**Background**

Surgeons repair torn shoulder tendons through small cuts, with the instruments passed down a narrow cannula. They need a reusable hand instrument, a suture passer, that grips the tendon and carries a loop of suture through it with a needle. It goes into hospital instrument sets.

**Goals**

- One hand works it. The surgeon can grip, let go and grip again before the needle comes out.
- The tip opens at least 12 mm and stitches tendon up to 6 mm thick.
- It grips with 10 N for a finger force of at most 30 N. The needle stays inside the tip while it grips.
- A full needle stroke takes at most 65 N from the hand. The needle withdraws by itself when the hand relaxes.
- The suture is loaded without tools and stays in place until it is passed.

**Constraints**

- The closed tip and the shaft pass a 6 mm cannula. The reach beyond the handle is at least 140 mm.
- The suture is size 2 braid, 0.5 to 0.6 mm thick.
- The needle serves one patient, comes gas-sterilised and is changed without tools. The rest is washed, flushed and steam-sterilised at 134 °C after every use.
- Mass is at most 250 g.
- A control worked by a finger withstands 40 N anywhere on it, and one worked by the whole hand 100 N. The instrument survives a drop of 1 m.
- About 1,500 instruments are needed a year, each with one needle. Replacement needles are needed in far greater numbers.
- This is a premium instrument: reliability comes before price. The replacement needle must be cheap.

**Design reasoning**

## What the cannula leaves

Everything at the tip shares a 6 mm circle: two jaws, their drive, the needle's track and the suture. I take 5.8 mm for the shut jaws and a 4.5 mm shaft. The reach is 160 mm. More length would weaken the long push rod inside.

The hard load case is 40 N at the bottom of the finger loop, 59 mm below the trigger's pivot. The trigger's lobes work on a 5 mm arm, so the push rod sees 40 × 59 / 4.96 ≈ 475 N. A normal 10 N bite, 20 mm from the jaw's pivot, needs only about 126 N.

## Choices that set the layout

| Question | Taken | Alternative | Why it loses |
|---|---|---|---|
| Turning the needle up through the tendon | Superelastic strip on a 3.35 mm ramp | Spring steel strip, good for about 1% strain | Radius 0.125 / 0.01 = 12.5 mm; a 77° turn then rises 9.7 mm, more than the cannula |
| Closing the jaw | Push on a heel pin above the pivot | Pull on a pin below it, with no buckling | Only 1.25 mm lies between pivot and seat floor; the pin needs a 1.95 mm arm |
| Driving the needle | Palm lever | Thumb slide | Spring and drag put about 24 + 15 = 39 N on one thumb, over 21 mm |

Separate controls are meant to let the surgeon bite again without piercing: a finger loop shuts the jaw, and the palm drives the needle.

## Opening wide on a 1.25 mm push

The trigger turns 14.3° and moves the actuator 1.25 mm. A short link swings the upper jaw through 38°, which gives 14.9 mm at the tip.

On so short a push, length errors matter. The shaft therefore stands 1 mm clear of its bore's shoulder, and its depth is set on the instrument's own jaw drive before brazing.

The actuator is a 3.5 mm rod in a 3.7 mm bore. As a free strut it would buckle at an estimated 310 N, so it relies on the tube to keep it straight.

## Getting the needle out, and back

The blade is 1.5 × 0.25 mm. On the ramp it strains 0.125 / 3.2 = 3.9%, which nitinol recovers. The lever turns 14° and drives it 21.4 mm. About 0.5 mm brings the point to the ramp and 5.1 mm takes it round, so about 16 mm comes out. A window in the upper jaw takes it with the jaw up to 21° open, on about 7 mm of tendon.

The blade must not buckle on the way. The actuator's groove, the jaw link's belly and a cover over the track confine it.

The return spring gives 32 N at rest and 67 N squeezed. On a 31 mm arm against the needle's 87 mm, that is 11 to 24 N at the needle. A stronger spring would return it more surely but raise the palm force. A slotted link between lever and grip stops both ends of the stroke.

## Holding a braid that must also let go

The suture slot is 0.7 mm wide for a 0.6 mm braid. A 0.4 mm throat in front of it makes the braid snap in and stay. A side pocket leads it past the blade's edge into the blade's notch.

## Pieces, materials and processes

At 1,500 a year, forging dies and metal injection tools don't pay. The handles are 8 mm plate. Their side views total about 3,200 mm², so each extra millimetre adds 25 g, and 10 mm plate would pass 250 g.

| Piece | Material | Process and what it asks |
|---|---|---|
| Body, palm lever | 304 | Laser-cut blanks, milled on both sides; disc-cut slots with round floors |
| Guard | 304 sheet, 1.2 mm | Laser cut, folded, and tumbled to round its edges |
| Trigger, handle link | 420, hardened | Laser cut and milled; holes with play, made before hardening |
| Shaft | 420 tube | Cut and countersunk; hardened in the brazing heat, which would soften cold-drawn 304 |
| Lower jaw, track cover | 420 | Jaw turned and milled, cover cut and curled; welded soft with preheat, then hardened |
| Upper jaw | 420, hardened | Milled; round tooth roots |
| Actuator | 420, hardened | Drawn rod; groove open at both ends |
| Jaw link | Hard-rolled 301 | Laser cut, reamed in a jig |
| Plunger | 420, hardened | Turned, cross-drilled |
| Spring guide | 303 | Turned |
| Springs | 301 wire | Coiled, preset to solid |
| Jaw pin | Hard-drawn 304 | Turned, riveted |
| Needle rod | Hard-drawn 304 tube | Flattened at one end, crimped on the blade at the other |
| Needle hub | Polycarbonate | Moulded over the rod; the needle's numbers pay for the tool |

The dowels and the finished nitinol blade are bought. The hinge, trigger and jaw link pins are hardened and pressed in. The other handle pins are soft, so their ends can be welded over. Three of these, across the grip, carry no load.

## Assembly from the back and the side

1. Weld the cover into the lower jaw, finish the suture slot through both, and weld the jaw to the shaft.
2. Weld the guard over the grip's front slot. Set the shaft's depth in the body with the jaw drive on slip pins. Tack it, take the drive out, and vacuum braze.
3. Pin the jaw link to the upper jaw. Slide the actuator in from the back and lay in link and jaw. Press the rear link pin through the hole in the lower jaw's side, and rivet the pivot.
4. Fit trigger spring and plunger, then the trigger and its pin.
5. Pin the handle link to the lever, seat guide and return spring, and fit the lever and remaining pins.
6. Weld the soft pins, dress those that end flush, then blast and passivate.

## Check against the brief

The model that follows doesn't yet have the three changes called for below: a catch, an overload spring, and drains for the return spring's pockets. It can't be released until all three are in.

| Target | Verdict |
|---|---|
| Regrip before piercing, one hand | Not met on a hard bite: finger and palm have separate controls, but the needle can come out with the grip |
| 6 mm cannula | Met for tip and shaft: 5.8 mm shut and 4.5 mm; with the loaded braid, not shown: its 0.5 to 0.6 mm finds 0.2 mm of room round the jaws, or about 0.5 mm at the upper jaw's flat sides, so its path has to be worked out, then tested |
| Reach 140 mm | Met: 160 mm from the body's nose, 153 mm from the front of the finger loop |
| Opening 12 mm | Met: 14.9 mm; about 12.5 mm with the shaft set 2° short and all play against it |
| Tendon 6 mm | To be tested: the window clears a straight needle up to about 7 mm, but tendon may bend the blade aside |
| 10 N grip for 30 N | To be tested: about 22 N, or 24 N at the front tooth, before friction |
| Needle stays in while gripping | Not met: the grip's reaction also presses the palm lever; the point appears at an estimated 24 N, so a hard bite at the front tooth has no margin, and friction takes it over. A catch freed by the thumb must hold the lever at rest, against 100 N too; its place, pivot and spring have to be worked out, and it adds a piece to wash and a move before each stitch |
| Stroke 65 N | To be tested: (67 × 31 + 15 × 86) / 60 ≈ 56 N, with drag estimated |
| Needle withdraws | To be tested: about 14.7 N of spring against 11.3 N of estimated drag as the point enters the jaw; the track must be lubricated |
| Suture held, loaded without tools | To be tested: 0.4 mm throat |
| Needle changed without tools | To be tested: the needle threads in from behind, and its hub's 1.9 mm neck snaps over a 2 mm pin; gas sterilisation, with the rod's bore closed at both ends, is still to be validated |
| Washing, steam | Not met: entry bore, jaw hole, plunger drains and both ends of the guard stay open, but the return spring's two pockets are blind, one with the guide's head in it, so they need drains before release; there is no separate flushing port, and washing is then to be tested |
| 250 g | Met: 213 g, estimated, which leaves 37 g for catch and overload spring |
| 40 N on the finger loop | Not met: the upper jaw comes within 5% of its yield, and the overload spring that must spare it has still to be worked out |
| 100 N on the palm lever | Met at the end of the stroke: about 40 MPa in the lever at its stop, and under 150 MPa in the stop link's soft pins, where soft 304 yields at about 205 MPa; at rest the catch will take the load, and its strength is still to be checked |
| Drop of 1 m | To be tested |
| Price | Not costed; that the replacement needle is cheap isn't shown either, and needs quotes for its nitinol blade, rod and moulding |

The weak spots come mostly from the small tip, and all stay open:

- The upper jaw has 0.42 mm of metal under its pivot. At 475 N on the actuator I estimate 1,330 MPa there, against a yield of about 1,400 MPa.
- The same load exceeds the actuator's strength as a free strut, and no overload spring limits it. One must be added to the jaw drive, giving way at about 200 N and passing on at most 250 N by the time the trigger meets a stop on the body, even with the jaw blocked open: the upper jaw then sees 1,330 × 250 / 475 = 700 MPa. Its place has to be worked out: it costs room in the handle, a longer pull, for which the guard leaves about 10° past the bite but the plunger, before it bottoms in its bore, only about 5°, and one more spring to flush.
- The jaw link's pins sit 1.0 to 1.35 diameters from an edge, under the usual 1.5. The stress round them, press fit included, has to be worked out, and the link widened if it is too high.
- Play lets the open jaw swing about 5° each way. If that spoils the aim in trials, the 0.06 to 0.1 mm of play in the jaw drive's pivots must come down.
- The handle link runs 13.5 mm out of the grip's front during the stroke, and bare it could pinch a finger. A folded guard on the grip encloses that run. Its ends are open for rinsing, but only 3.6 mm wide, and the link stays 2 mm inside them. Over 50 mm of grip is left below it for two fingers. Between guard and trigger, 13 mm shrinks to under 6 mm in a bite, so no finger may lie there; that is to be tried with gloved hands.

design.py (build123d, millimetres) builds the pieces and their assembly, and ends with product, the parts list, where each made piece names the folder of its shop programs. Its other words: bodies: what moves as one, the first standing still; joins: how the copies of a body hold; joints: a tree, each at 0 in the pose drawn; flexible: thin and springy; stops: copies that meet at the end of a range; loops: pins that close a linkage; followers: pushed along until they touch; springs: their two ends; order: each copy with the way it comes from, and how far; show: about six seconds of the product at work; set: formed after fitting; along: threaded on before the wire is fixed; beside: lies by the product; yearly: how many are made in a year; spec: the ratings, loads, sizes and flows of such a product; aside: pushed off its place meanwhile.

FILE: design.py
"""x runs along the shaft from the body's nose, y toward the upper jaw; z = 0 is each piece's middle plane."""
from math import acos, asin, atan2, cos, degrees, radians, sin, sqrt, tan

from build123d import *


# Outlines are lists of corners: (x, y, radius).
HANDLE_T = 8
EDGE_R = 1
SLOT_W = 3.2
SMALL_SAW_D, LARGE_SAW_D = 25, 32  # slots have round floors; each is given by the path of the floor's centre
PIN_D, DRIVE_PIN_L = 2, 6  # ISO 2338 m6 dowels in H7 holes
HINGE_D, TRIGGER_PIN_D, HINGE_PRESS = 3, 2, 0.02  # hardened dowels; they are pressed into the lever's fork and the body's cheeks
PLAY, TRIGGER_PLAY, JAW_PLAY = 0.05, 0.1, 0.06  # in the pivots; those of trigger and jaw drive are reamed before hardening
DRILL_POINT = 118

# Body
BODY = [(0, 3.2, 1.2), (-26.5, 7.5, 40), (-42.5, 2.5, 1.2), (-42.5, -1, 4), (-78.5, -40, 175), (-92.3, -90.3, 3),
        (-80.5, -89.3, 4), (-63, -45.5, 150), (-34, -8.5, 14), (-4, -6.5, 3), (0, -3.2, 1.2)]
HINGE = Vector(-86, -84.5)
TRIGGER_PIVOT = Vector(-23, -4.5)
TIE_PINS = [(-43, -10.5), (-55, -20), (-52, -22)]  # cross pins, dressed flush; they carry no load
TONGUE_T = 3.1
SHOULDER_AT = (-88.5, -94)
TRIGGER_SLOT_W = 5.2
TRIGGER_SLOT = [(-22.5, -10.8), (-23.1, -10.2)]
GRIP_FRONT_SLOT = [(-31, -22.5), (-47.5, -32)]
GRIP_REAR_SLOT = [(-62, -17.5)]
SHAFT_BORE_D, SHAFT_BORE_DEPTH = 4.55, 19  # leaves a gap for the braze
ENTRY_D, ENTRY_FROM = 3.8, -45  # in line with the shaft: the way in for actuator, needle and flushing nozzle

# Palm lever, from its hinge
LEVER = [(6, 93, 9), (-19, 92.5, 60), (-32.5, 91, 3), (-31.5, 84, 3.5), (-9.5, 82.5, 8), (-27, 34, 145),
         (-26, -8.5, 11.5), (5.5, -4.5, 4.5), (4.5, 4.5, 4.5), (-14.5, 5, 4.5), (-14.5, 44, 160)]
DRIVE_PIN = Vector(-6, 87.5)
LINK_PIVOT = Vector(-9.5, 65.5)
FORK_SLOT = [(8.5, -8), (8.5, 1)]
LINK_RECESS = [(0.2, 57.8)]
HUB_SLOT = [(8, 98.5), (-10.5, 98.5)]

# Handle link, from its pivot. In the stroke its round end runs through the grip's front slot, into the guard behind
# the trigger: two fingers lie in the loop, and the other two on the grip below the guard.
LINK_T, LINK_W = 3, 6.6
LINK_KNEE, LINK_CRANK, LINK_KNEE_R = 20, -20, 10
LINK_SLOT_FROM, LINK_SLOT_W, SLIT_TO, SLIT_Y = 5.5, 2.1, 14.5, 1.6
LINK_SLOT_TO, SLIT_FROM = 21.5, 3.5  # the ends inside grip and lever
SLIT_W = 1

# Guard round the handle link's run: a fold of sheet on the grip's front. Its ends are open for rinsing, but too narrow
# for a fingertip, and the link stays 2 mm inside them.
GUARD_AT, GUARD_ANGLE = Vector(-50, -29), 52  # the middle of its foot, and the way the grip's front runs there
GUARD_REACH, GUARD_L, GUARD_T = 16, 12.5, 1.2
GUARD_W = HANDLE_T - 2 * EDGE_R  # stands on the flat between the grip's rounded edges

# Return spring; it bows between its pockets, and is drawn straight
# It holds the lever back against a bite of 10 N, and draws the needle home with 11 to 24 N. Both springs are preset to solid.
SPRING_D, SPRING_WIRE, SPRING_COILS, SPRING_FREE = 5.5, 1, 21, 42
SPRING_FROM, SPRING_ANGLE, SPRING_SPAN = Vector(-107, -47.3), -15, 36  # between the pockets' floors
LEVER_POCKET_D, POCKET_DEPTH = 6, 11
GRIP_POCKET_D, GRIP_POCKET_ANGLE = 6.5, -18  # leans the way the spring turns in the stroke
GUIDE_D, GUIDE_L, GUIDE_CHAMFER, GUIDE_HEAD_D, GUIDE_HEAD_T = 3.2, 15, 0.5, 5.6, 1.2

# Trigger, from its pivot
TRIGGER_T = 5
TRIGGER = [(-0.5, 3.9, 0), (-3.7, 0, 3), (9, -61, 11.5), (30, -60.5, 10.5), (30, -36, 60), (23.5, -7.5, 11),
           (5.5, -9.5, 2.5),
           (4.2, -2.4, 1.7), (10.6, -0.6, 1.2), (10.6, 2, 1.2), (2.3, 1.1, 1.7)]  # a nose that stops on the slot's end
LOOP = [(3.5, -11, 9), (10.5, -58.5, 9), (27, -59, 8.5), (27.5, -37, 60), (22, -10.5, 9)]
LOBE_ARM, LOBE_D, LOBE_NECK_R = 5, 3, 1.7
LOBE_GAP, LOBE_ROOT = 1.8, 2.5  # the needle passes between the two lobes, over a floor that lies square to them

# Plunger and trigger spring: 3 to 5 N at the middle of the loop
PLUNGER_D, PLUNGER_L, PLUNGER_ANGLE = 4.2, 17.3, -9
PLUNGER_NOSE_R, PLUNGER_NOSE_ANGLE = 1, 25
PLUNGER_REACH, PLUNGER_SEAT_D = 19, 3.2  # from the bore's floor to a flat seat in the trigger's back
PLUNGER_FLOOR, PLUNGER_BORE_D, PLUNGER_BORE_DEPTH = Vector(-44, -5.6), 4.35, 11.5
PLUNGER_CUP_D, PLUNGER_CUP_DEPTH = 3.55, 13
DRAIN_D, DRAIN_L, PLUNGER_VENT_AT = 1.5, 5, 11.5  # through the bore's floor and the cup's wall, to flush both
COIL_D, COIL_WIRE, COIL_COILS, COIL_FREE = 3.25, 0.65, 16, 19.2

# Shaft and actuator
SHAFT_D = 4.5
SHAFT_WALL, SHAFT_FUNNEL_D = 0.4, 4.2
SHAFT_SETTING = 1  # the shaft stands clear of its bore's shoulder, so that its depth can be set either way
SHAFT_FROM = SHAFT_SETTING - SHAFT_BORE_DEPTH
ACTUATOR_D, ACTUATOR_FROM, ACTUATOR_TO = 3.5, -30.5, 130.3
GROOVE_W, GROOVE_ROOF, GROOVE_LIP = 1.7, 0.05, -1.35
GROOVE_TO, GROOVE_RAMP_L, BLADE_ROOF = 112.5, 5, -1.15  # past the rod's stroke the roof comes down to the blade
FUNNEL_Y, FUNNEL_D = -0.7, 4.6
WAIST_W, NOTCH_W, CLEVIS_L = 1.6, 3.05, 3.5
NOTCH_FLARE = 25  # below the axis the rear wall leans back, clear of the lobes' necks

# Lower jaw, from the seam
SEAM = 123
JAW_D, JAW_L = 5.6, 37
SEAM_D, SWELL_TO, TAPER_FROM, TIP_D, TIP_R = 5.2, 9, 28, 4.4, 0.8
SOCKET_DEPTH = 0.5  # centres the shaft; its lip melts into the weld
JAW_BORE_D, JAW_BORE_DEPTH = 3.6, 9  # guides the actuator, within a wall of 0.8 to 1
PLATFORM, HUMP, TIP_TOP = -0.8, 1.4, 0.1
JAW_TOP = [(9.5, 2.9, 0), (13.2, 2.9, 1.5), (14.4, PLATFORM, 1.1), (27, PLATFORM, 1.1), (28.2, HUMP, 1.5),
           (32.6, HUMP, 1), (33.5, TIP_TOP, 1.1), (39, TIP_TOP, 0)]
SHOULDER = [(24, PLATFORM), (31, PLATFORM), (37, 0.5)]  # on both sides of the hump, under the teeth
JAW_PIVOT = Vector(11, -0.35)
JAW_PIN_D, JAW_PIN_HEAD_D = 1.5, 2.4  # a shoulder rivet of hard-drawn wire, sunk and dressed flush
SPIGOT_D, SPIGOT_HEAD_D, RIVET_PLAY = 1.2, 2.1, 0.03  # its shoulder spaces the cheeks, and only its thin end is upset
LINK_PIN_D, LINK_PIN_L, LINK_PIN_PRESS = 1, 3, 0.01  # hardened dowels, pressed into the jaw link
ACCESS_D = 1.3  # the rear one goes in by this hole, which also drains the shaft
RAMP_AT, RAMP_R = Vector(26, HUMP), 3.35
TRACK_FROM, TRACK_W, TRACK_H = 4.9, 1.6, 0.35
SEAT_W, SEAT_FROM = 3.2, 8.6

# Suture slot, for USP size 2 braid of 0.5 to 0.6; cut through jaw and cover together. The braid is drawn through the
# throat, snaps past the resting needle's edge in the pocket, and drops into the needle's notch.
SUTURE_Z, SUTURE_SLOT_W, THROAT_W = 0.2, 0.7, 0.4  # off centre, so that the blade's point and neck have a wide ledge
SUTURE_SAW_D, SUTURE_SLOT = 13, [(27, -4.8), (29, -4.8)]
MOUTH_DEPTH, MOUTH_ANGLE = 1.8, 60
SUTURE_POCKET_W, SUTURE_POCKET = 1, [(25.2, 0.3), (23.8, 0.65), (22.8, 0.65), (22.1, 0.3)]  # (x, z)

# Track cover, as wide as the hump; its raised tail leads the blade in
COVER_T, COVER_W, COVER_FROM, COVER_BEND = 0.8, 3.1, 14.6, 85
TAIL_BEND, TAIL_R, TAIL_L = 30, 1.2, 0.9

# Upper jaw, from its pivot, shut. It straddles the hump, and with its round back the shut tip lies within a circle
# of 5.8, for a 6 mm cannula.
JAW_OPEN = 38
UPPER_W, UPPER_BACK, UPPER_BACK_R = 5, 3.25, 3
TOOTH_Y = TIP_TOP - JAW_PIVOT.Y
EYE = [(-2.2, 0.5, 1), (-0.5, -1.2, 1.2), (1.2, -1.2, 1)]  # round the pivot: its two flats clear the seat's floor, open and shut
UPPER = [(23.9, UPPER_BACK, 0.6), (-1, UPPER_BACK, 1.3), *EYE, (2.5, 1.3, 1.6), (12.5, TOOTH_Y, 3),
         (24.4, TOOTH_Y, 0.3), (24.9, 1.9, 0.6)]
TEETH, TOOTH_FROM, TOOTH_PITCH, TOOTH_LAND, TOOTH_DEPTH = 5, 13.5, 1.8, 0.15, 1.1
TOOTH_ROOT_R = 0.5  # left by the cutter
HEEL_W, HEEL_TO, FORK_W, HEEL_SLOT_TO, HEEL_ARM, HEEL_ANGLE = 3.1, 3.8, 1.6, 2, 1.95, 68
WINDOW_FROM, WINDOW_TO, WINDOW_W, WINDOW_R = 16, 23.5, 2.2, 0.8  # takes the needle with the jaw 21 degrees open, on 7 mm of tendon
HOLLOW_W, HOLLOW_ROOF = 3.3, 1.85  # room for the hump

# Jaw link, from its pin in the actuator; its belly keeps the blade down in the track
JAW_LINK_AT, JAW_LINK_T = Vector(128.8, 0), 1.5
JAW_LINK = [(-1.3, 0.95, 1.1), (-1.3, -1.15, 1.1), (2.7, -1.15, 0.6), (3.05, 0.9, 0.8), (5.75, 0.2, 1), (5.75, 3, 1.1)]

# Needle, from the notch in its hub. Loaded, the hub clips on the drive pin and the blade's notch rests at the end of
# the suture pocket; a squeeze drives it 21 mm, round the ramp and 16 mm out of the hump at 77 degrees.
NEEDLE_AT, NEEDLE_ANGLE = (-109.3, 41.2), -5.1
HUB_T = 3
HUB = [(11, -2.5, 0.5), (10.5, 7.5, 8.5), (1.5, 15, 14), (-15.5, 11, 7.5), (-11.5, -2.5, 7.5)]
HUB_EYE = [(7, 2.2, 3.8), (5, 9, 3.5), (-2.5, 12.5, 9.5), (-12, 9.5, 6.5), (-11, 2, 3), (-8, -0.5, 1), (-6, 2.2, 1)]
HUB_NOTCH_D, HUB_NECK_W, HUB_MOUTH_W = 2.2, 1.9, 2.8  # snaps over the drive pin
ROD_D, ROD_TO = 1.6, 183
ROD_WALL, ROD_FROM = 0.3, 2.5  # hard-drawn tube
KEY_L, KEY_W, KEY_RUN_OUT = 3, 2.3, 1.9  # the flattened end that keys the rod into the hub
CRIMP_D, TANG_W, TANG_ROOT_W, TANG_L = 1.35, 0.9, 0.7, 4  # the rod's end is crimped on the blade's dovetail tang
BLADE_W = 1.5
BLADE_T, POINT_BEVEL = 0.25, 30  # thin enough for the spring to draw it back round the ramp; ground from both faces
BLADE_ROOT_L, BLADE_CURVE_R, BLADE_CURVE, BLADE_TIP_L = 1, 170, 16.5, 7.5
POINT_L, POINT_INSET, POINT_BACK_L = 1.8, 0.3, 0.8  # the point stands clear of the walls that it passes
BARB_AT, BARB_ANGLE = 3.2, 45  # the notch that carries the suture: in line with the slot, and hooked forward


def polar(length, angle):
    return Vector(length * cos(radians(angle)), length * sin(radians(angle)))


def bearing(vector):
    return degrees(atan2(vector.Y, vector.X))


def point_depth(d):
    """The height of a drill's point."""
    return d / 2 / tan(radians(DRILL_POINT / 2))


def along(at, angle):
    """A place whose z axis lies in the middle plane, at that angle."""
    return Location(Plane(at, x_dir=(0, 0, 1), z_dir=polar(1, angle)))


def swing(centre, point, target, reach):
    """How far a point turns clockwise about a centre until it is that far from a target."""
    arm, base = point - centre, target - centre
    return bearing(arm) - bearing(base) - degrees(acos((arm.length**2 + base.length**2 - reach**2) / (2 * arm.length * base.length)))


# Lever stroke: from one end of the link's slot to the other
LINK_AT = HINGE + LINK_PIVOT
KNEE = Vector(LINK_KNEE, 0)
FOLLOWER = LINK_AT + KNEE + polar(LINK_SLOT_TO, LINK_CRANK)
LEVER_SWING = swing(HINGE, LINK_AT, FOLLOWER, (KNEE + polar(LINK_SLOT_FROM, LINK_CRANK)).length)
SPRING_TO = SPRING_FROM + polar(SPRING_SPAN, SPRING_ANGLE)
GUIDE_AT = SPRING_FROM - polar(point_depth(LEVER_POCKET_D - GUIDE_HEAD_D), SPRING_ANGLE)
SPRING_AT = GUIDE_AT + polar(GUIDE_HEAD_T, SPRING_ANGLE)
SPRING_FITTED = (SPRING_TO - SPRING_AT).length

# Jaw drive: the lobes swing evenly about the upright
UPPER_AT = Vector(SEAM, 0) + JAW_PIVOT
HEEL_PIN = polar(HEEL_ARM, HEEL_ANGLE)
HEEL_PIN_AT = UPPER_AT + HEEL_PIN.rotate(Axis.Z, JAW_OPEN)
HEEL_PIN_SHUT = UPPER_AT + HEEL_PIN - JAW_LINK_AT
PUSH = HEEL_PIN_SHUT.X - sqrt((HEEL_PIN_AT - JAW_LINK_AT).length**2 - HEEL_PIN_SHUT.Y**2)
TRIGGER_SWING = 2 * degrees(asin(PUSH / 2 / LOBE_ARM))
LOBE = polar(LOBE_ARM, 90 + TRIGGER_SWING / 2)
LOBE_AT = TRIGGER_PIVOT + LOBE
NOTCH = [(LOBE_AT.X + x, y) for x, y in ((NOTCH_W / 2, -SHAFT_D), (NOTCH_W / 2, SHAFT_D), (-NOTCH_W / 2, SHAFT_D), (-NOTCH_W / 2, 0),
                                         (-NOTCH_W / 2 - SHAFT_D * tan(radians(NOTCH_FLARE)), -SHAFT_D))]
TRACK_FLOOR = RAMP_AT.Y - RAMP_R
SEAT_FLOOR = TRACK_FLOOR + TRACK_H
GULLET = [(0, TOOTH_Y, 0), ((TOOTH_PITCH - TOOTH_LAND) / 2, TOOTH_Y + TOOTH_DEPTH, TOOTH_ROOT_R), (TOOTH_PITCH - TOOTH_LAND, TOOTH_Y, 0)]

# The plunger's dome rests in its seat
PLUNGER_WAY = polar(1, PLUNGER_ANGLE)
PLUNGER_SEAT = PLUNGER_FLOOR + PLUNGER_WAY * PLUNGER_REACH - TRIGGER_PIVOT
PLUNGER_GAP = PLUNGER_REACH - PLUNGER_L
PLUNGER_AT = PLUNGER_FLOOR + PLUNGER_WAY * PLUNGER_GAP
COIL_SINK = point_depth(PLUNGER_BORE_D - COIL_D)
COIL_FITTED = COIL_SINK + PLUNGER_GAP + PLUNGER_CUP_DEPTH + point_depth(PLUNGER_CUP_D - COIL_D)
COIL_AT = PLUNGER_FLOOR - PLUNGER_WAY * COIL_SINK

# The needle's point, from the hub's notch
POINT_AT = Vector(ROD_TO + BLADE_ROOT_L, BLADE_CURVE_R) + polar(BLADE_CURVE_R, BLADE_CURVE - 90) + polar(BLADE_TIP_L, BLADE_CURVE)


def outline(corners):
    """The face inside straight sides and rounded corners."""
    with BuildSketch() as sketch:
        with BuildLine():
            FilletPolyline([c[:2] for c in corners], radius=[c[2] for c in corners], close=True)
        make_face()
    face = sketch.face()
    return face if face.normal_at().Z > 0 else -face


def swept(path, width):
    """The face that a circle covers along a path of points."""
    with BuildSketch() as sketch:
        with Locations(*path):
            Circle(width / 2)
        for a, b in zip(map(Vector, path), map(Vector, path[1:])):
            with Locations((a + b) / 2):
                Rectangle((b - a).length, width, rotation=bearing(b - a))
    return sketch.face()


def drilled(d, depth):
    """A blind hole with the drill's point: its floor on z = 0, its mouth toward +z."""
    with BuildPart() as hole:
        with BuildSketch(Plane.XZ):
            Polygon((0, -point_depth(d)), (d / 2, 0), (d / 2, depth), (0, depth), align=None)
        revolve(axis=Axis.Z)
    return hole.part


def rims(part):
    """The edges of the two flat sides."""
    levels = part.edges().group_by(Axis.Z)
    return levels[0] + levels[-1]


def make_body():
    with BuildPart() as body:
        extrude(outline(BODY), HANDLE_T / 2, both=True)
        fillet(rims(body), EDGE_R)
        # Tongue for the lever's fork
        with BuildSketch(Plane.XY.offset(TONGUE_T / 2), Plane.XY.offset(-HANDLE_T / 2 - TONGUE_T / 2)):
            with Locations(SHOULDER_AT):
                Circle(LARGE_SAW_D / 2)
        extrude(amount=HANDLE_T / 2, mode=Mode.SUBTRACT)
        # Slots for trigger and link
        extrude(swept(TRIGGER_SLOT, SMALL_SAW_D), TRIGGER_SLOT_W / 2, both=True, mode=Mode.SUBTRACT)
        for path in (GRIP_FRONT_SLOT, GRIP_REAR_SLOT):
            extrude(swept(path, SMALL_SAW_D), SLOT_W / 2, both=True, mode=Mode.SUBTRACT)
        with Locations(FOLLOWER, *TIE_PINS):
            Hole(PIN_D / 2)
        with Locations(TRIGGER_PIVOT):
            Hole((TRIGGER_PIN_D - HINGE_PRESS) / 2)
        with Locations(HINGE):
            Hole((HINGE_D + PLAY) / 2)
        # Bores for shaft, plunger and return spring, the plunger's drain and the needle's entry
        add(along((-SHAFT_BORE_DEPTH, 0), 0) * drilled(SHAFT_BORE_D, SHAFT_BORE_DEPTH), mode=Mode.SUBTRACT)
        add(along(PLUNGER_FLOOR, PLUNGER_ANGLE) * drilled(PLUNGER_BORE_D, PLUNGER_BORE_DEPTH), mode=Mode.SUBTRACT)
        add(along(SPRING_TO, GRIP_POCKET_ANGLE + 180) * drilled(GRIP_POCKET_D, POCKET_DEPTH), mode=Mode.SUBTRACT)
        add(along(PLUNGER_FLOOR - PLUNGER_WAY * DRAIN_L, PLUNGER_ANGLE) * drilled(DRAIN_D, DRAIN_L), mode=Mode.SUBTRACT)
        add(along((ENTRY_FROM, 0), 0) * drilled(ENTRY_D, -ENTRY_FROM), mode=Mode.SUBTRACT)
    return body.part


def make_guard():
    """A folded sheet, whose two edges follow the grip's front."""
    with BuildPart() as guard:
        with BuildSketch(Plane(GUARD_AT, x_dir=(0, 0, 1), z_dir=polar(1, GUARD_ANGLE))):
            with Locations((0, (GUARD_REACH - GUARD_W) / 2)):
                SlotOverall(GUARD_REACH + GUARD_W, GUARD_W, rotation=90)
                SlotOverall(GUARD_REACH + GUARD_W - 2 * GUARD_T, GUARD_W - 2 * GUARD_T, rotation=90, mode=Mode.SUBTRACT)
        extrude(amount=GUARD_L / 2, both=True)
        extrude(outline(BODY), HANDLE_T, both=True, mode=Mode.SUBTRACT)
    return guard.part


def make_palm_lever():
    with BuildPart() as lever:
        extrude(outline(LEVER), HANDLE_T / 2, both=True)
        fillet(rims(lever), EDGE_R)
        for path in (FORK_SLOT, LINK_RECESS, HUB_SLOT):
            extrude(swept(path, LARGE_SAW_D), SLOT_W / 2, both=True, mode=Mode.SUBTRACT)
        with Locations(DRIVE_PIN, LINK_PIVOT):
            Hole(PIN_D / 2)
        Hole((HINGE_D - HINGE_PRESS) / 2)
        add(along(SPRING_FROM - HINGE, SPRING_ANGLE) * drilled(LEVER_POCKET_D, POCKET_DEPTH), mode=Mode.SUBTRACT)
    return lever.part


def trigger_outline():
    with BuildSketch() as sketch:
        add(outline(TRIGGER))
        with Locations(LOBE):
            Circle(LOBE_D / 2)
        neck = [v for v in sketch.vertices() if (Vector(v) - LOBE).length < LOBE_D / 2 + 0.01 and v.Y < LOBE.Y - LOBE_D / 4]
        fillet(neck, LOBE_NECK_R)
    return sketch.face()

def make_trigger():
    with BuildPart() as trigger:
        extrude(trigger_outline(), TRIGGER_T / 2, both=True)
        extrude(outline(LOOP), TRIGGER_T, both=True, mode=Mode.SUBTRACT)
        fillet(rims(trigger), EDGE_R)
        with Locations(Location(polar(LOBE_ROOT, bearing(LOBE)), bearing(LOBE))):
            Box(2 * LOBE_D, 3 * LOBE_D, LOBE_GAP, align=(Align.MIN, Align.CENTER, Align.CENTER), mode=Mode.SUBTRACT)
        Hole((TRIGGER_PIN_D + TRIGGER_PLAY) / 2)
        with BuildSketch(along(PLUNGER_SEAT, PLUNGER_ANGLE)):
            Circle(PLUNGER_SEAT_D / 2)
        extrude(amount=-PLUNGER_SEAT_D, mode=Mode.SUBTRACT)
    return trigger.part


def link_outline():
    with BuildSketch() as sketch:
        with BuildLine() as middle:
            FilletPolyline((0, 0), KNEE, KNEE + polar(LINK_SLOT_TO, LINK_CRANK), radius=LINK_KNEE_R)
            offset(amount=LINK_W / 2)
        make_face()
    return sketch.face()


def link_slot():
    """Its ends touch the follower pin at the ends of the stroke."""
    play = (LINK_SLOT_W - PIN_D) / 2
    return swept([KNEE + polar(s, LINK_CRANK) for s in (LINK_SLOT_FROM + play, LINK_SLOT_TO - play)], LINK_SLOT_W)


def make_handle_link():
    with BuildPart() as link:
        with BuildSketch():
            add(link_outline())
            add(link_slot(), mode=Mode.SUBTRACT)
            with Locations([((SLIT_FROM + SLIT_TO) / 2, side * SLIT_Y) for side in (1, -1)]):
                SlotCenterToCenter(SLIT_TO - SLIT_FROM, SLIT_W, mode=Mode.SUBTRACT)
        extrude(amount=LINK_T / 2, both=True)
        Hole(LINK_SLOT_W / 2)
    return link.part


def plunger_turned():
    """Half the section of the plunger's outside: a cone that ends in a dome."""
    with BuildSketch() as sketch:
        with BuildLine():
            dome = CenterArc((0, PLUNGER_L - PLUNGER_NOSE_R), PLUNGER_NOSE_R, 90, PLUNGER_NOSE_ANGLE - 90)
            cone_from = (dome @ 1).Y - (PLUNGER_D / 2 - (dome @ 1).X) / tan(radians(PLUNGER_NOSE_ANGLE))
            Polyline(dome @ 1, (PLUNGER_D / 2, cone_from), (PLUNGER_D / 2, 0), (0, 0), dome @ 0)
        make_face()
    return sketch.face()


def make_plunger():
    with BuildPart() as plunger:
        revolve(Plane.XZ * plunger_turned(), Axis.Z)
        add(Pos(0, 0, PLUNGER_CUP_DEPTH) * Rot(180, 0, 0) * drilled(PLUNGER_CUP_D, PLUNGER_CUP_DEPTH), mode=Mode.SUBTRACT)
        with Locations((-PLUNGER_D / 2, 0, PLUNGER_VENT_AT)):
            Cylinder(DRAIN_D / 2, PLUNGER_D, rotation=(0, 90, 0), mode=Mode.SUBTRACT)
    return plunger.part

def coil(d, wire, length):
    with BuildPart() as spring:
        with BuildSketch():
            Circle(d / 2)
            Circle(d / 2 - wire, mode=Mode.SUBTRACT)
        extrude(amount=length)
    return spring.part


def make_return_spring():
    return coil(SPRING_D, SPRING_WIRE, SPRING_FITTED)


def make_spring_guide():
    with BuildPart() as guide:
        Cylinder(GUIDE_HEAD_D / 2, GUIDE_HEAD_T, align=(Align.CENTER, Align.CENTER, Align.MIN))
        Cylinder(GUIDE_D / 2, GUIDE_HEAD_T + GUIDE_L, align=(Align.CENTER, Align.CENTER, Align.MIN))
        chamfer(guide.edges().sort_by(Axis.Z)[-1], GUIDE_CHAMFER)
    return guide.part


def make_trigger_spring():
    return coil(COIL_D, COIL_WIRE, COIL_FITTED)


def make_shaft():
    with BuildPart() as shaft:
        with BuildSketch(Plane.YZ.offset(SHAFT_FROM)):
            Circle(SHAFT_D / 2)
            Circle(SHAFT_D / 2 - SHAFT_WALL, mode=Mode.SUBTRACT)
        extrude(amount=SEAM + SOCKET_DEPTH - SHAFT_FROM)
        with Locations(along((SHAFT_FROM, 0), 180)):
            Cone(0, SHAFT_FUNNEL_D, SHAFT_FUNNEL_D, mode=Mode.SUBTRACT)
    return shaft.part


def make_actuator():
    with BuildPart() as actuator:
        with BuildSketch(Plane.YZ.offset(ACTUATOR_FROM)):
            Circle(ACTUATOR_D / 2)
            with Locations((GROOVE_LIP, 0)):
                Rectangle(ACTUATOR_D, ACTUATOR_D, align=(Align.MAX, Align.CENTER), mode=Mode.SUBTRACT)
        extrude(amount=ACTUATOR_TO - ACTUATOR_FROM)
        # Groove for the needle, and the funnel that leads into it
        with BuildSketch():
            Polygon((ACTUATOR_FROM, -ACTUATOR_D), (ACTUATOR_TO, -ACTUATOR_D), (ACTUATOR_TO, BLADE_ROOF),
                    (GROOVE_TO + GROOVE_RAMP_L, BLADE_ROOF), (GROOVE_TO, GROOVE_ROOF), (ACTUATOR_FROM, GROOVE_ROOF), align=None)
        extrude(amount=GROOVE_W / 2, both=True, mode=Mode.SUBTRACT)
        with Locations(along((ACTUATOR_FROM, FUNNEL_Y), 180)):
            Cone(0, FUNNEL_D, FUNNEL_D, mode=Mode.SUBTRACT)
        # Notches for the trigger's lobes
        with BuildSketch(Plane.XY.offset(WAIST_W / 2), Plane.XY.offset(-WAIST_W / 2 - ACTUATOR_D)):
            Polygon(*NOTCH, align=None)
        extrude(amount=ACTUATOR_D, mode=Mode.SUBTRACT)
        # Clevis for the jaw link
        with BuildSketch(Plane.XZ):
            with Locations((ACTUATOR_TO, 0)):
                SlotOverall(2 * CLEVIS_L, FORK_W)
        extrude(amount=ACTUATOR_D, both=True, mode=Mode.SUBTRACT)
        with Locations(JAW_LINK_AT):
            Hole((LINK_PIN_D + JAW_PLAY) / 2)
    return actuator.part


def jaw_turned():
    """Half the section of the lower jaw's round outside."""
    return outline([(0, 0, 0), (JAW_L, 0, 0), (JAW_L, TIP_D / 2, TIP_R), (TAPER_FROM, JAW_D / 2, 0), (SWELL_TO, JAW_D / 2, 0), (0, SEAM_D / 2, 0)])


def jaw_relief():
    """What is cut away above the lower jaw, seen from the side."""
    return outline([*JAW_TOP, (JAW_TOP[-1][0], JAW_D, 0), (JAW_TOP[0][0], JAW_D, 0)])


def rivet(play=0):
    """Journal, shoulder and spigot across the lower jaw, with a 90 degree cone at each end."""
    journal, spigot, end = (JAW_PIN_D + play) / 2, (SPIGOT_D + play) / 2, JAW_D / 2
    with BuildPart() as shape:
        with BuildSketch(Plane.XZ):
            Polygon((0, -end), (SPIGOT_HEAD_D / 2, -end), (spigot, SPIGOT_HEAD_D / 2 - spigot - end), (spigot, -SEAT_W / 2), (journal, -SEAT_W / 2),
                    (journal, end + journal - JAW_PIN_HEAD_D / 2), (JAW_PIN_HEAD_D / 2, end), (0, end), align=None)
        revolve(axis=Axis.Z)
    return shape.part


def suture_slot():
    """Slot, throat and side pocket."""
    with BuildPart() as slot:
        for path, width in ((SUTURE_SLOT, SUTURE_SLOT_W), ([SUTURE_SLOT[-1], (JAW_L, SUTURE_SLOT[-1][1])], THROAT_W)):
            extrude(Pos(0, 0, SUTURE_Z) * swept(path, SUTURE_SAW_D), width / 2, both=True)
        extrude(Plane.XZ * swept(SUTURE_POCKET, SUTURE_POCKET_W), JAW_D, both=True)
    return slot.part


def make_lower_jaw():
    with BuildPart() as jaw:
        revolve(jaw_turned(), Axis.X)
        for d, depth in ((SHAFT_BORE_D, SOCKET_DEPTH), (JAW_BORE_D, JAW_BORE_DEPTH)):
            add(along((depth, 0), 180) * drilled(d, depth), mode=Mode.SUBTRACT)
        # Cheeks, platform and hump
        extrude(jaw_relief(), JAW_D, both=True, mode=Mode.SUBTRACT)
        with BuildSketch(Plane.XY.offset(COVER_W / 2), Plane.XY.offset(-COVER_W / 2 - JAW_D)):
            Polygon(*SHOULDER, (SHOULDER[-1][0], JAW_D), (SHOULDER[0][0], JAW_D), align=None)
        extrude(amount=JAW_D, mode=Mode.SUBTRACT)
        # Needle track, and above it the seat for heel and cover; both start round and end in the ramp
        for start, radius, width in ((TRACK_FROM, RAMP_R, TRACK_W), (SEAT_FROM, RAMP_R - TRACK_H, SEAT_W)):
            with BuildSketch():
                with Locations(RAMP_AT):
                    Circle(radius)
                    Rectangle(RAMP_AT.X - start, 2 * radius, align=(Align.MAX, Align.CENTER))
            extrude(amount=width / 2, both=True, mode=Mode.SUBTRACT)
            with BuildSketch(Plane.XZ.offset(radius - RAMP_AT.Y)):
                with Locations((start, 0)):
                    Circle(width / 2)
            extrude(amount=-JAW_D, mode=Mode.SUBTRACT)
        # Suture slot and its mouth
        add(suture_slot(), mode=Mode.SUBTRACT)
        with BuildSketch(Plane.XZ):
            half = MOUTH_DEPTH * tan(radians(MOUTH_ANGLE / 2))
            Polygon((JAW_L - MOUTH_DEPTH, SUTURE_Z), (JAW_L, SUTURE_Z - half), (JAW_L, SUTURE_Z + half), align=None)
        extrude(amount=JAW_D, both=True, mode=Mode.SUBTRACT)
        with Locations(JAW_PIVOT):
            add(rivet(RIVET_PLAY), mode=Mode.SUBTRACT)
        with Locations(JAW_LINK_AT - Vector(SEAM, 0)):
            Cylinder(ACCESS_D / 2, JAW_D, align=(Align.CENTER, Align.CENTER, Align.MAX), mode=Mode.SUBTRACT)
    return jaw.part


def make_jaw_pin():
    with BuildPart() as pin:
        add(rivet())
        with Locations((0, -JAW_PIVOT.Y)):
            Cylinder(JAW_D / 2, JAW_D, rotation=(0, 90, 0), mode=Mode.INTERSECT)
    return pin.part


def make_track_cover():
    with BuildPart() as cover:
        with BuildSketch():
            with BuildLine():
                flat = Line((COVER_FROM, SEAT_FLOOR + COVER_T / 2), (RAMP_AT.X, SEAT_FLOOR + COVER_T / 2))
                JernArc(flat @ 1, flat % 1, RAMP_R - TRACK_H - COVER_T / 2, COVER_BEND)
                tail = JernArc(flat @ 0, -(flat % 0), TAIL_R + COVER_T / 2, -TAIL_BEND)
                PolarLine(tail @ 1, TAIL_L, 180 - TAIL_BEND)
            trace(line_width=COVER_T)
        extrude(amount=COVER_W / 2, both=True)
        add(suture_slot(), mode=Mode.SUBTRACT)
    return cover.part


def window(width):
    with BuildSketch() as sketch:
        with Locations(((WINDOW_FROM + WINDOW_TO) / 2, 0)):
            RectangleRounded(WINDOW_TO - WINDOW_FROM, width, WINDOW_R)
    return sketch.face()


def make_upper_jaw():
    with BuildPart() as jaw:
        extrude(outline(UPPER), UPPER_W / 2, both=True)
        # Round back
        with BuildSketch(Plane.YZ):
            with Locations((UPPER_BACK - UPPER_BACK_R, 0)):
                Rectangle(JAW_D, 2 * JAW_D, align=(Align.MIN, Align.CENTER))
                Circle(UPPER_BACK_R, mode=Mode.SUBTRACT)
        extrude(amount=JAW_L, both=True, mode=Mode.SUBTRACT)
        # Forked heel
        with Locations([(HEEL_TO, 0, side * (HEEL_W + UPPER_W) / 2) for side in (1, -1)]):
            Box(JAW_L, JAW_L, UPPER_W, align=(Align.MAX, Align.CENTER, Align.CENTER), mode=Mode.SUBTRACT)
        with Locations((HEEL_SLOT_TO, 0)):
            Box(JAW_L, JAW_L, FORK_W, align=(Align.MAX, Align.CENTER, Align.CENTER), mode=Mode.SUBTRACT)
        Hole((JAW_PIN_D + JAW_PLAY) / 2)
        with Locations(HEEL_PIN):
            Hole((LINK_PIN_D + JAW_PLAY) / 2)
        # Teeth, the window for the needle and the hollow under it
        with BuildSketch():
            with Locations([(TOOTH_FROM + k * TOOTH_PITCH, 0) for k in range(TEETH)]):
                add(outline(GULLET))
        extrude(amount=UPPER_W, both=True, mode=Mode.SUBTRACT)
        for width, roof in ((WINDOW_W, JAW_D), (HOLLOW_W, HOLLOW_ROOF)):
            extrude(Plane.XZ.offset(-roof) * window(width), roof, mode=Mode.SUBTRACT)
    return jaw.part


def make_jaw_link():
    with BuildPart() as link:
        extrude(outline(JAW_LINK), JAW_LINK_T / 2, both=True)
        with Locations((0, 0), HEEL_PIN_AT - JAW_LINK_AT):
            Hole((LINK_PIN_D - LINK_PIN_PRESS) / 2)
    return link.part


def tang():
    """The blade's tang, back from its root."""
    with BuildSketch() as sketch:
        Polygon((0, TANG_ROOT_W / 2), (-TANG_L, TANG_W / 2), (-TANG_L, -TANG_W / 2), (0, -TANG_ROOT_W / 2), align=None)
    return sketch.face()


def rod_outside(end_d):
    with BuildPart() as rod:
        with BuildSketch(Plane.YZ.offset(ROD_FROM)):
            SlotOverall(KEY_W, 2 * ROD_WALL)
        extrude(amount=KEY_L)
        flat = rod.faces().sort_by(Axis.X)[-1]
        with BuildSketch(Plane.YZ.offset(ROD_FROM + KEY_L + KEY_RUN_OUT), mode=Mode.PRIVATE) as tube:
            Circle(ROD_D / 2)
        loft([flat, tube.sketch.face()])
        extrude(tube.sketch, ROD_TO - TANG_L - ROD_FROM - KEY_L - KEY_RUN_OUT)
        with BuildSketch(Plane.YZ.offset(ROD_TO - TANG_L)):
            Circle(end_d / 2)
        extrude(amount=TANG_L)
    return rod.part


def make_needle_rod(crimped=True):
    with BuildPart() as rod:
        add(rod_outside(CRIMP_D if crimped else ROD_D))
        bore_from = ROD_FROM + KEY_L + KEY_RUN_OUT
        with BuildSketch(Plane.YZ.offset(bore_from)):
            Circle(ROD_D / 2 - ROD_WALL)
        extrude(amount=ROD_TO - bore_from - TANG_L * crimped, mode=Mode.SUBTRACT)
        extrude(Pos(ROD_TO, 0) * (Plane.XZ * tang()), BLADE_T / 2, both=True, mode=Mode.SUBTRACT)
    return rod.part


def hub_outline():
    with BuildSketch() as sketch:
        add(outline(HUB))
        add(outline(HUB_EYE), mode=Mode.SUBTRACT)
        Circle(HUB_NOTCH_D / 2, mode=Mode.SUBTRACT)
        Polygon((HUB_NECK_W / 2, 0), (-HUB_NECK_W / 2, 0), (-HUB_NECK_W / 2, -HUB_NOTCH_D / 2), (-HUB_MOUTH_W / 2, -HUB_T),
                (HUB_MOUTH_W / 2, -HUB_T), (HUB_NECK_W / 2, -HUB_NOTCH_D / 2), align=None, mode=Mode.SUBTRACT)
    return sketch.face()


def make_needle_hub():
    with BuildPart() as hub:
        extrude(hub_outline(), HUB_T / 2, both=True)
        add(rod_outside(ROD_D), mode=Mode.SUBTRACT)
    return hub.part


def make_needle_blade():
    """Back from its point; it curves toward +z."""
    half = BLADE_W / 2
    with BuildPart() as blade:
        with BuildSketch():
            Polygon((0, half - POINT_INSET), (-POINT_BACK_L, half), (-BLADE_TIP_L, half), (-BLADE_TIP_L, -half), (-POINT_L, -half), align=None)
            root = Vector(-BARB_AT, -SUTURE_Z)
            add(swept([root, root + polar(BLADE_W, -BARB_ANGLE)], SUTURE_SLOT_W), mode=Mode.SUBTRACT)
        extrude(amount=BLADE_T / 2, both=True)
        for side, keep in ((1, Keep.BOTTOM), (-1, Keep.TOP)):
            split(bisect_by=Plane(Rot(0, side * POINT_BEVEL / 2, 0)), keep=keep)
        revolve(blade.faces().sort_by(Axis.X)[0], Axis((-BLADE_TIP_L, 0, BLADE_CURVE_R), (0, 1, 0)), BLADE_CURVE)
        extrude(blade.faces().sort_by(Axis.X)[0], BLADE_ROOT_L)
        end = Location(blade.faces().sort_by(Axis.X)[0].center(), (0, BLADE_CURVE, 0))
        extrude(end * tang(), BLADE_T / 2, both=True)
    return blade.part


def dowel(d, length):
    """A chamfered pin, on z = 0."""
    with BuildPart() as pin:
        Cylinder(d / 2, length, align=(Align.CENTER, Align.CENTER, Align.MIN))
        chamfer(pin.edges().filter_by(GeomType.CIRCLE), d / 10)
    return pin.part


def xyz(at, z=HANDLE_T / 2):
    return [at.X, at.Y, z]


def lying(at=(0, 0), angle=0):
    return Location(xyz(Vector(at)), angle)


def across(at, length):
    return Location(xyz(Vector(at), (HANDLE_T - length) / 2))

if __name__ == "__main__":
    handle_pin, link_pin = dowel(PIN_D, HANDLE_T), dowel(LINK_PIN_D, LINK_PIN_L)
    needle = Location((*NEEDLE_AT, HUB_T / 2), NEEDLE_ANGLE)
    assembly = Compound(children=[
        lying() * make_body(),  # Body-1
        lying() * make_guard(),  # Guard-1
        lying(HINGE) * make_palm_lever(),  # Palm lever-1
        lying(LINK_AT) * make_handle_link(),  # Handle link-1
        lying() * along(SPRING_AT, SPRING_ANGLE) * make_return_spring(),  # Return spring-1
        lying() * along(GUIDE_AT, SPRING_ANGLE) * make_spring_guide(),  # Spring guide-1
        lying(TRIGGER_PIVOT) * make_trigger(),  # Trigger-1
        lying() * along(PLUNGER_AT, PLUNGER_ANGLE) * make_plunger(),  # Plunger-1
        lying() * along(COIL_AT, PLUNGER_ANGLE) * make_trigger_spring(),  # Trigger spring-1
        lying() * make_shaft(),  # Shaft-1
        lying() * make_actuator(),  # Actuator-1
        lying(JAW_LINK_AT) * make_jaw_link(),  # Jaw link-1
        lying((SEAM, 0)) * make_lower_jaw(),  # Lower jaw-1
        lying((SEAM, 0)) * make_track_cover(),  # Track cover-1
        lying(UPPER_AT, JAW_OPEN) * make_upper_jaw(),  # Upper jaw-1
        lying(UPPER_AT) * make_jaw_pin(),  # Jaw pin-1
        *[across(at, LINK_PIN_L) * link_pin for at in (JAW_LINK_AT, HEEL_PIN_AT)],  # Link pin
        *[across(at, HANDLE_T) * handle_pin for at in (FOLLOWER, *TIE_PINS, LINK_AT)],  # Handle pin
        across(HINGE, HANDLE_T) * dowel(HINGE_D, HANDLE_T),  # Hinge pin-1
        across(TRIGGER_PIVOT, HANDLE_T) * dowel(TRIGGER_PIN_D, HANDLE_T),  # Trigger pin-1
        across(HINGE + DRIVE_PIN, DRIVE_PIN_L) * dowel(PIN_D, DRIVE_PIN_L),  # Drive pin-1
        needle * make_needle_hub(),  # Needle hub-1
        needle * make_needle_rod(),  # Needle rod-1
        needle * Location(POINT_AT, BLADE_CURVE) * Rot(-90, 0, 0) * make_needle_blade(),  # Needle blade-1
    ])

WELDABLE = "stainless steel 304"
HARDENING = "stainless steel 420"
FREE_CUTTING = "stainless steel 303"
SPRINGY = "stainless spring steel 301"
SATIN = "matt stainless steel"
CLOCKWISE, UP, DOWN, FORWARD = [0, 0, -1], [0, 0, 1], [0, 0, -1], [1, 0, 0]

product = {
    "name": "Arthroscopic suture passer",
    "yearly": 1500,  # instruments; the single-use needle is made in far greater numbers
    "pieces": {
        "Body": {"folder": "body", "material": WELDABLE, "finish": SATIN},
        "Guard": {"folder": "guard", "material": WELDABLE, "finish": SATIN},
        "Palm lever": {"folder": "palm_lever", "material": WELDABLE, "finish": SATIN},
        "Trigger": {"folder": "trigger", "material": HARDENING, "finish": SATIN},
        "Handle link": {"folder": "handle_link", "material": HARDENING, "finish": SATIN},
        "Return spring": {"folder": "return_spring", "material": SPRINGY, "finish": SATIN},
        "Spring guide": {"folder": "spring_guide", "material": FREE_CUTTING, "finish": SATIN},
        "Plunger": {"folder": "plunger", "material": HARDENING, "finish": SATIN},
        "Trigger spring": {"folder": "trigger_spring", "material": SPRINGY, "finish": SATIN},
        "Shaft": {"folder": "shaft", "material": HARDENING, "finish": SATIN},
        "Actuator": {"folder": "actuator", "material": HARDENING, "finish": SATIN},
        "Jaw link": {"folder": "jaw_link", "material": SPRINGY, "finish": SATIN},
        "Lower jaw": {"folder": "lower_jaw", "material": HARDENING, "finish": SATIN},
        "Track cover": {"folder": "track_cover", "material": HARDENING, "finish": SATIN},
        "Upper jaw": {"folder": "upper_jaw", "material": HARDENING, "finish": SATIN},
        "Jaw pin": {"folder": "jaw_pin", "material": WELDABLE, "finish": SATIN, "set": True},
        "Needle hub": {"folder": "needle_hub", "material": "PC", "finish": "grey plastic"},
        "Needle rod": {"folder": "needle_rod", "material": WELDABLE, "finish": SATIN, "set": True},
        # The ramp strains the blade 3.9%, which only nitinol springs back from; it comes cut, shape-set and polished from a nitinol works
        "Needle blade": {"bought": f"superelastic nitinol needle blade {BLADE_W} x {BLADE_T}, ASTM F2063", "material": "nitinol", "finish": SATIN,
                         "grams": 0.15, "flexible": True},
        "Link pin": {"bought": f"hardened stainless dowel pin {LINK_PIN_D} m6 x {LINK_PIN_L}", "material": HARDENING, "finish": SATIN},
        "Handle pin": {"bought": f"ISO2338 {PIN_D}x{HANDLE_T}", "material": WELDABLE, "finish": SATIN},
        "Hinge pin": {"bought": f"hardened stainless dowel pin {HINGE_D} m6 x {HANDLE_T}, ISO 8734", "material": HARDENING, "finish": SATIN},
        "Trigger pin": {"bought": f"hardened stainless dowel pin {TRIGGER_PIN_D} m6 x {HANDLE_T}, ISO 8734", "material": HARDENING, "finish": SATIN},
        "Drive pin": {"bought": f"ISO2338 {PIN_D}x{DRIVE_PIN_L}", "material": WELDABLE, "finish": SATIN},
    },
    "bodies": {
        "frame": ["Body-1"],
        "lever": ["Palm lever-1", "Hinge pin-1", "Drive pin-1", "Handle pin-5", "Spring guide-1"],  # the spring holds the guide in its pocket
        "link": ["Handle link-1"],
        "trigger": ["Trigger-1"],
        "plunger": ["Plunger-1"],
        "actuator": ["Actuator-1"],
        "jaw link": ["Jaw link-1", "Link pin-1", "Link pin-2"],
        "jaw": ["Upper jaw-1"],
    },

    "joins": [
        # Laser welds; the pins' ends are drawn as bought, before they are welded over
        *[[f"Handle pin-{k}", "Body-1", "weld"] for k in range(1, 5)],
        *[[pin, "Palm lever-1", "weld"] for pin in ("Drive pin-1", "Handle pin-5")],
        ["Guard-1", "Body-1", "weld"],  # right through the sheet, to leave no crevice
        ["Track cover-1", "Lower jaw-1", "weld"],  # both still soft, over a gauge blade
        ["Shaft-1", "Lower jaw-1", "weld"],  # both still soft, all round the seam, on a mandrel
        # The shaft is slid in or out until its own jaw, actuator and trigger, tried on slip pins, give the full opening, and is tacked.
        # With these out again it is vacuum brazed with gold-nickel; the same heat hardens shaft, jaw and cover, and a temper follows
        ["Shaft-1", "Body-1", "braze"],
        ["Hinge pin-1", "Palm lever-1", "press"], ["Trigger pin-1", "Body-1", "press"],
        ["Link pin-1", "Jaw link-1", "press"], ["Link pin-2", "Jaw link-1", "press"],
        ["Jaw pin-1", "Lower jaw-1", "stake"],
        ["Needle hub-1", "Needle rod-1", "overmould"], ["Needle blade-1", "Needle rod-1", "crimp"],
    ],
    "joints": [
        {"name": "squeeze", "type": "hinge", "on": "frame", "moves": "lever", "at": xyz(HINGE), "axis": CLOCKWISE, "range": [0, LEVER_SWING]},
        {"name": "link", "type": "hinge", "on": "lever", "moves": "link", "at": xyz(LINK_AT), "axis": CLOCKWISE, "range": [-1.2, 0]},
        # Play and a hard bite carry the trigger up to 5 degrees further
        {"name": "pull", "type": "hinge", "on": "frame", "moves": "trigger", "at": xyz(TRIGGER_PIVOT), "axis": CLOCKWISE, "range": [0, TRIGGER_SWING]},
        {"name": "plunger", "type": "slide", "on": "frame", "moves": "plunger", "at": xyz(PLUNGER_AT), "axis": list(PLUNGER_WAY), "range": [-PLUNGER_GAP, 0]},
        {"name": "push", "type": "slide", "on": "frame", "moves": "actuator", "at": xyz(Vector(0, 0)), "axis": FORWARD},
        {"name": "jaw link", "type": "hinge", "on": "actuator", "moves": "jaw link", "at": xyz(JAW_LINK_AT), "axis": CLOCKWISE},
        {"name": "bite", "type": "hinge", "on": "frame", "moves": "jaw", "at": xyz(UPPER_AT), "axis": CLOCKWISE},
    ],
    "loops": [
        {"between": ["link", "frame"], "type": "slot", "at": xyz(FOLLOWER), "axis": UP, "along": list(polar(1, LINK_CRANK))},
        {"between": ["actuator", "trigger"], "type": "slot", "at": xyz(LOBE_AT), "axis": UP, "along": [0, 1, 0]},
        {"between": ["jaw link", "jaw"], "at": xyz(HEEL_PIN_AT), "axis": UP},
    ],
    "followers": [{"joint": "plunger", "between": ["Plunger-1", "Trigger-1"], "toward": 1}],
    "stops": [
        {"joint": "squeeze", "at": 0, "between": ["Handle link-1", "Handle pin-1"]},
        {"joint": "squeeze", "at": LEVER_SWING, "between": ["Handle link-1", "Handle pin-1"]},
        {"joint": "pull", "at": 0, "between": ["Trigger-1", "Body-1"]},
        {"joint": "pull", "at": TRIGGER_SWING, "between": ["Upper jaw-1", "Lower jaw-1"]},
    ],
    "springs": [
        {"copy": "Return spring-1", "from": ["lever", xyz(SPRING_AT)], "to": ["frame", xyz(SPRING_TO)]},
        {"copy": "Trigger spring-1", "from": ["frame", xyz(COIL_AT)], "to": ["plunger", xyz(COIL_AT + PLUNGER_WAY * COIL_FITTED)]},
    ],
    "order": [
        {"group": "jaw", "steps": [
            {"put": ["Lower jaw-1"]},
            {"put": ["Track cover-1"], "from": [0, 1, 0], "travel": 6},
            {"put": ["Shaft-1"], "from": [-1, 0, 0], "travel": 6}]},
        {"group": "frame", "steps": [
            {"put": ["Body-1"]},
            {"put": ["Guard-1"], "from": list(polar(1, GUARD_ANGLE - 90)), "travel": 10},
            {"put": ["@jaw"], "from": FORWARD, "travel": 22}]},
        {"group": "linkage", "steps": [
            {"put": ["Upper jaw-1"]},
            {"put": ["Jaw link-1"], "from": [-1, 0, 0], "travel": 6},
            {"put": ["Link pin-2"], "from": UP, "travel": 6}]},
        {"group": "lever", "steps": [
            {"put": ["Palm lever-1"]},
            {"put": ["Drive pin-1"], "from": UP, "travel": 10},
            {"put": ["Handle link-1"], "from": FORWARD, "travel": 12},
            {"put": ["Handle pin-5"], "from": UP, "travel": 10},
            {"put": ["Spring guide-1"], "from": list(polar(1, SPRING_ANGLE)), "travel": 10},
            {"put": ["Return spring-1"], "from": list(polar(1, SPRING_ANGLE)), "travel": 18}]},
        {"put": ["@frame"]},
        {"put": ["Actuator-1"], "from": [-1, 0, 0], "travel": 180},
        {"put": ["@linkage"], "from": [0, 1, 0], "travel": 8},
        {"put": ["Link pin-1"], "from": DOWN, "travel": 6},
        {"put": ["Jaw pin-1"], "from": UP, "travel": 8},
        {"put": ["Trigger spring-1"], "from": list(PLUNGER_WAY), "travel": 40},
        {"put": ["Plunger-1"], "from": list(PLUNGER_WAY), "travel": 40},
        {"put": ["Trigger-1"], "from": [0, -1, 0], "travel": 16, "aside": {"Plunger-1": list(PLUNGER_WAY * -1.5)}},
        {"put": ["Trigger pin-1"], "from": UP, "travel": 10},
        {"put": ["@lever"], "from": list(polar(-1, SPRING_ANGLE)), "travel": 20},
        {"put": ["Hinge pin-1", *[f"Handle pin-{k}" for k in range(1, 5)]], "from": UP, "travel": 10},
        {"group": "needle", "steps": [
            {"put": ["Needle rod-1"]},
            {"put": ["Needle blade-1"], "from": list(polar(1, NEEDLE_ANGLE)), "travel": 6},
            {"put": ["Needle hub-1"], "from": list(polar(-1, NEEDLE_ANGLE)), "travel": 10}]},
        {"put": ["@needle"], "from": UP, "travel": 10},
    ],
    "show": [
        {"move": {"pull": TRIGGER_SWING}, "seconds": 1.5},  # bite
        {"move": {"squeeze": LEVER_SWING}, "seconds": 1.5},
        {"move": {"squeeze": 0}, "seconds": 1.5},
        {"move": {"pull": 0}, "seconds": 1.5},
    ],
    "beside": ["Needle hub-1", "Needle rod-1", "Needle blade-1"],
    "spec": {
        "size": [282, None, HANDLE_T],
        "celsius": [10, 134],  # the needle is gas-sterilised once and never steamed
        "use": "handheld tool, wet, washed in water and steam", "drop_mm": 1000,
        "work": [{"drive": "pull", "by": "finger", "out": "bite", "travel": JAW_OPEN, "newtons": 200}],  # N mm at the jaw: a bite of 10 N at the teeth
        "loads": [{"joint": "pull", "newtons": 40}, {"joint": "squeeze", "newtons": 100}],
    },
}
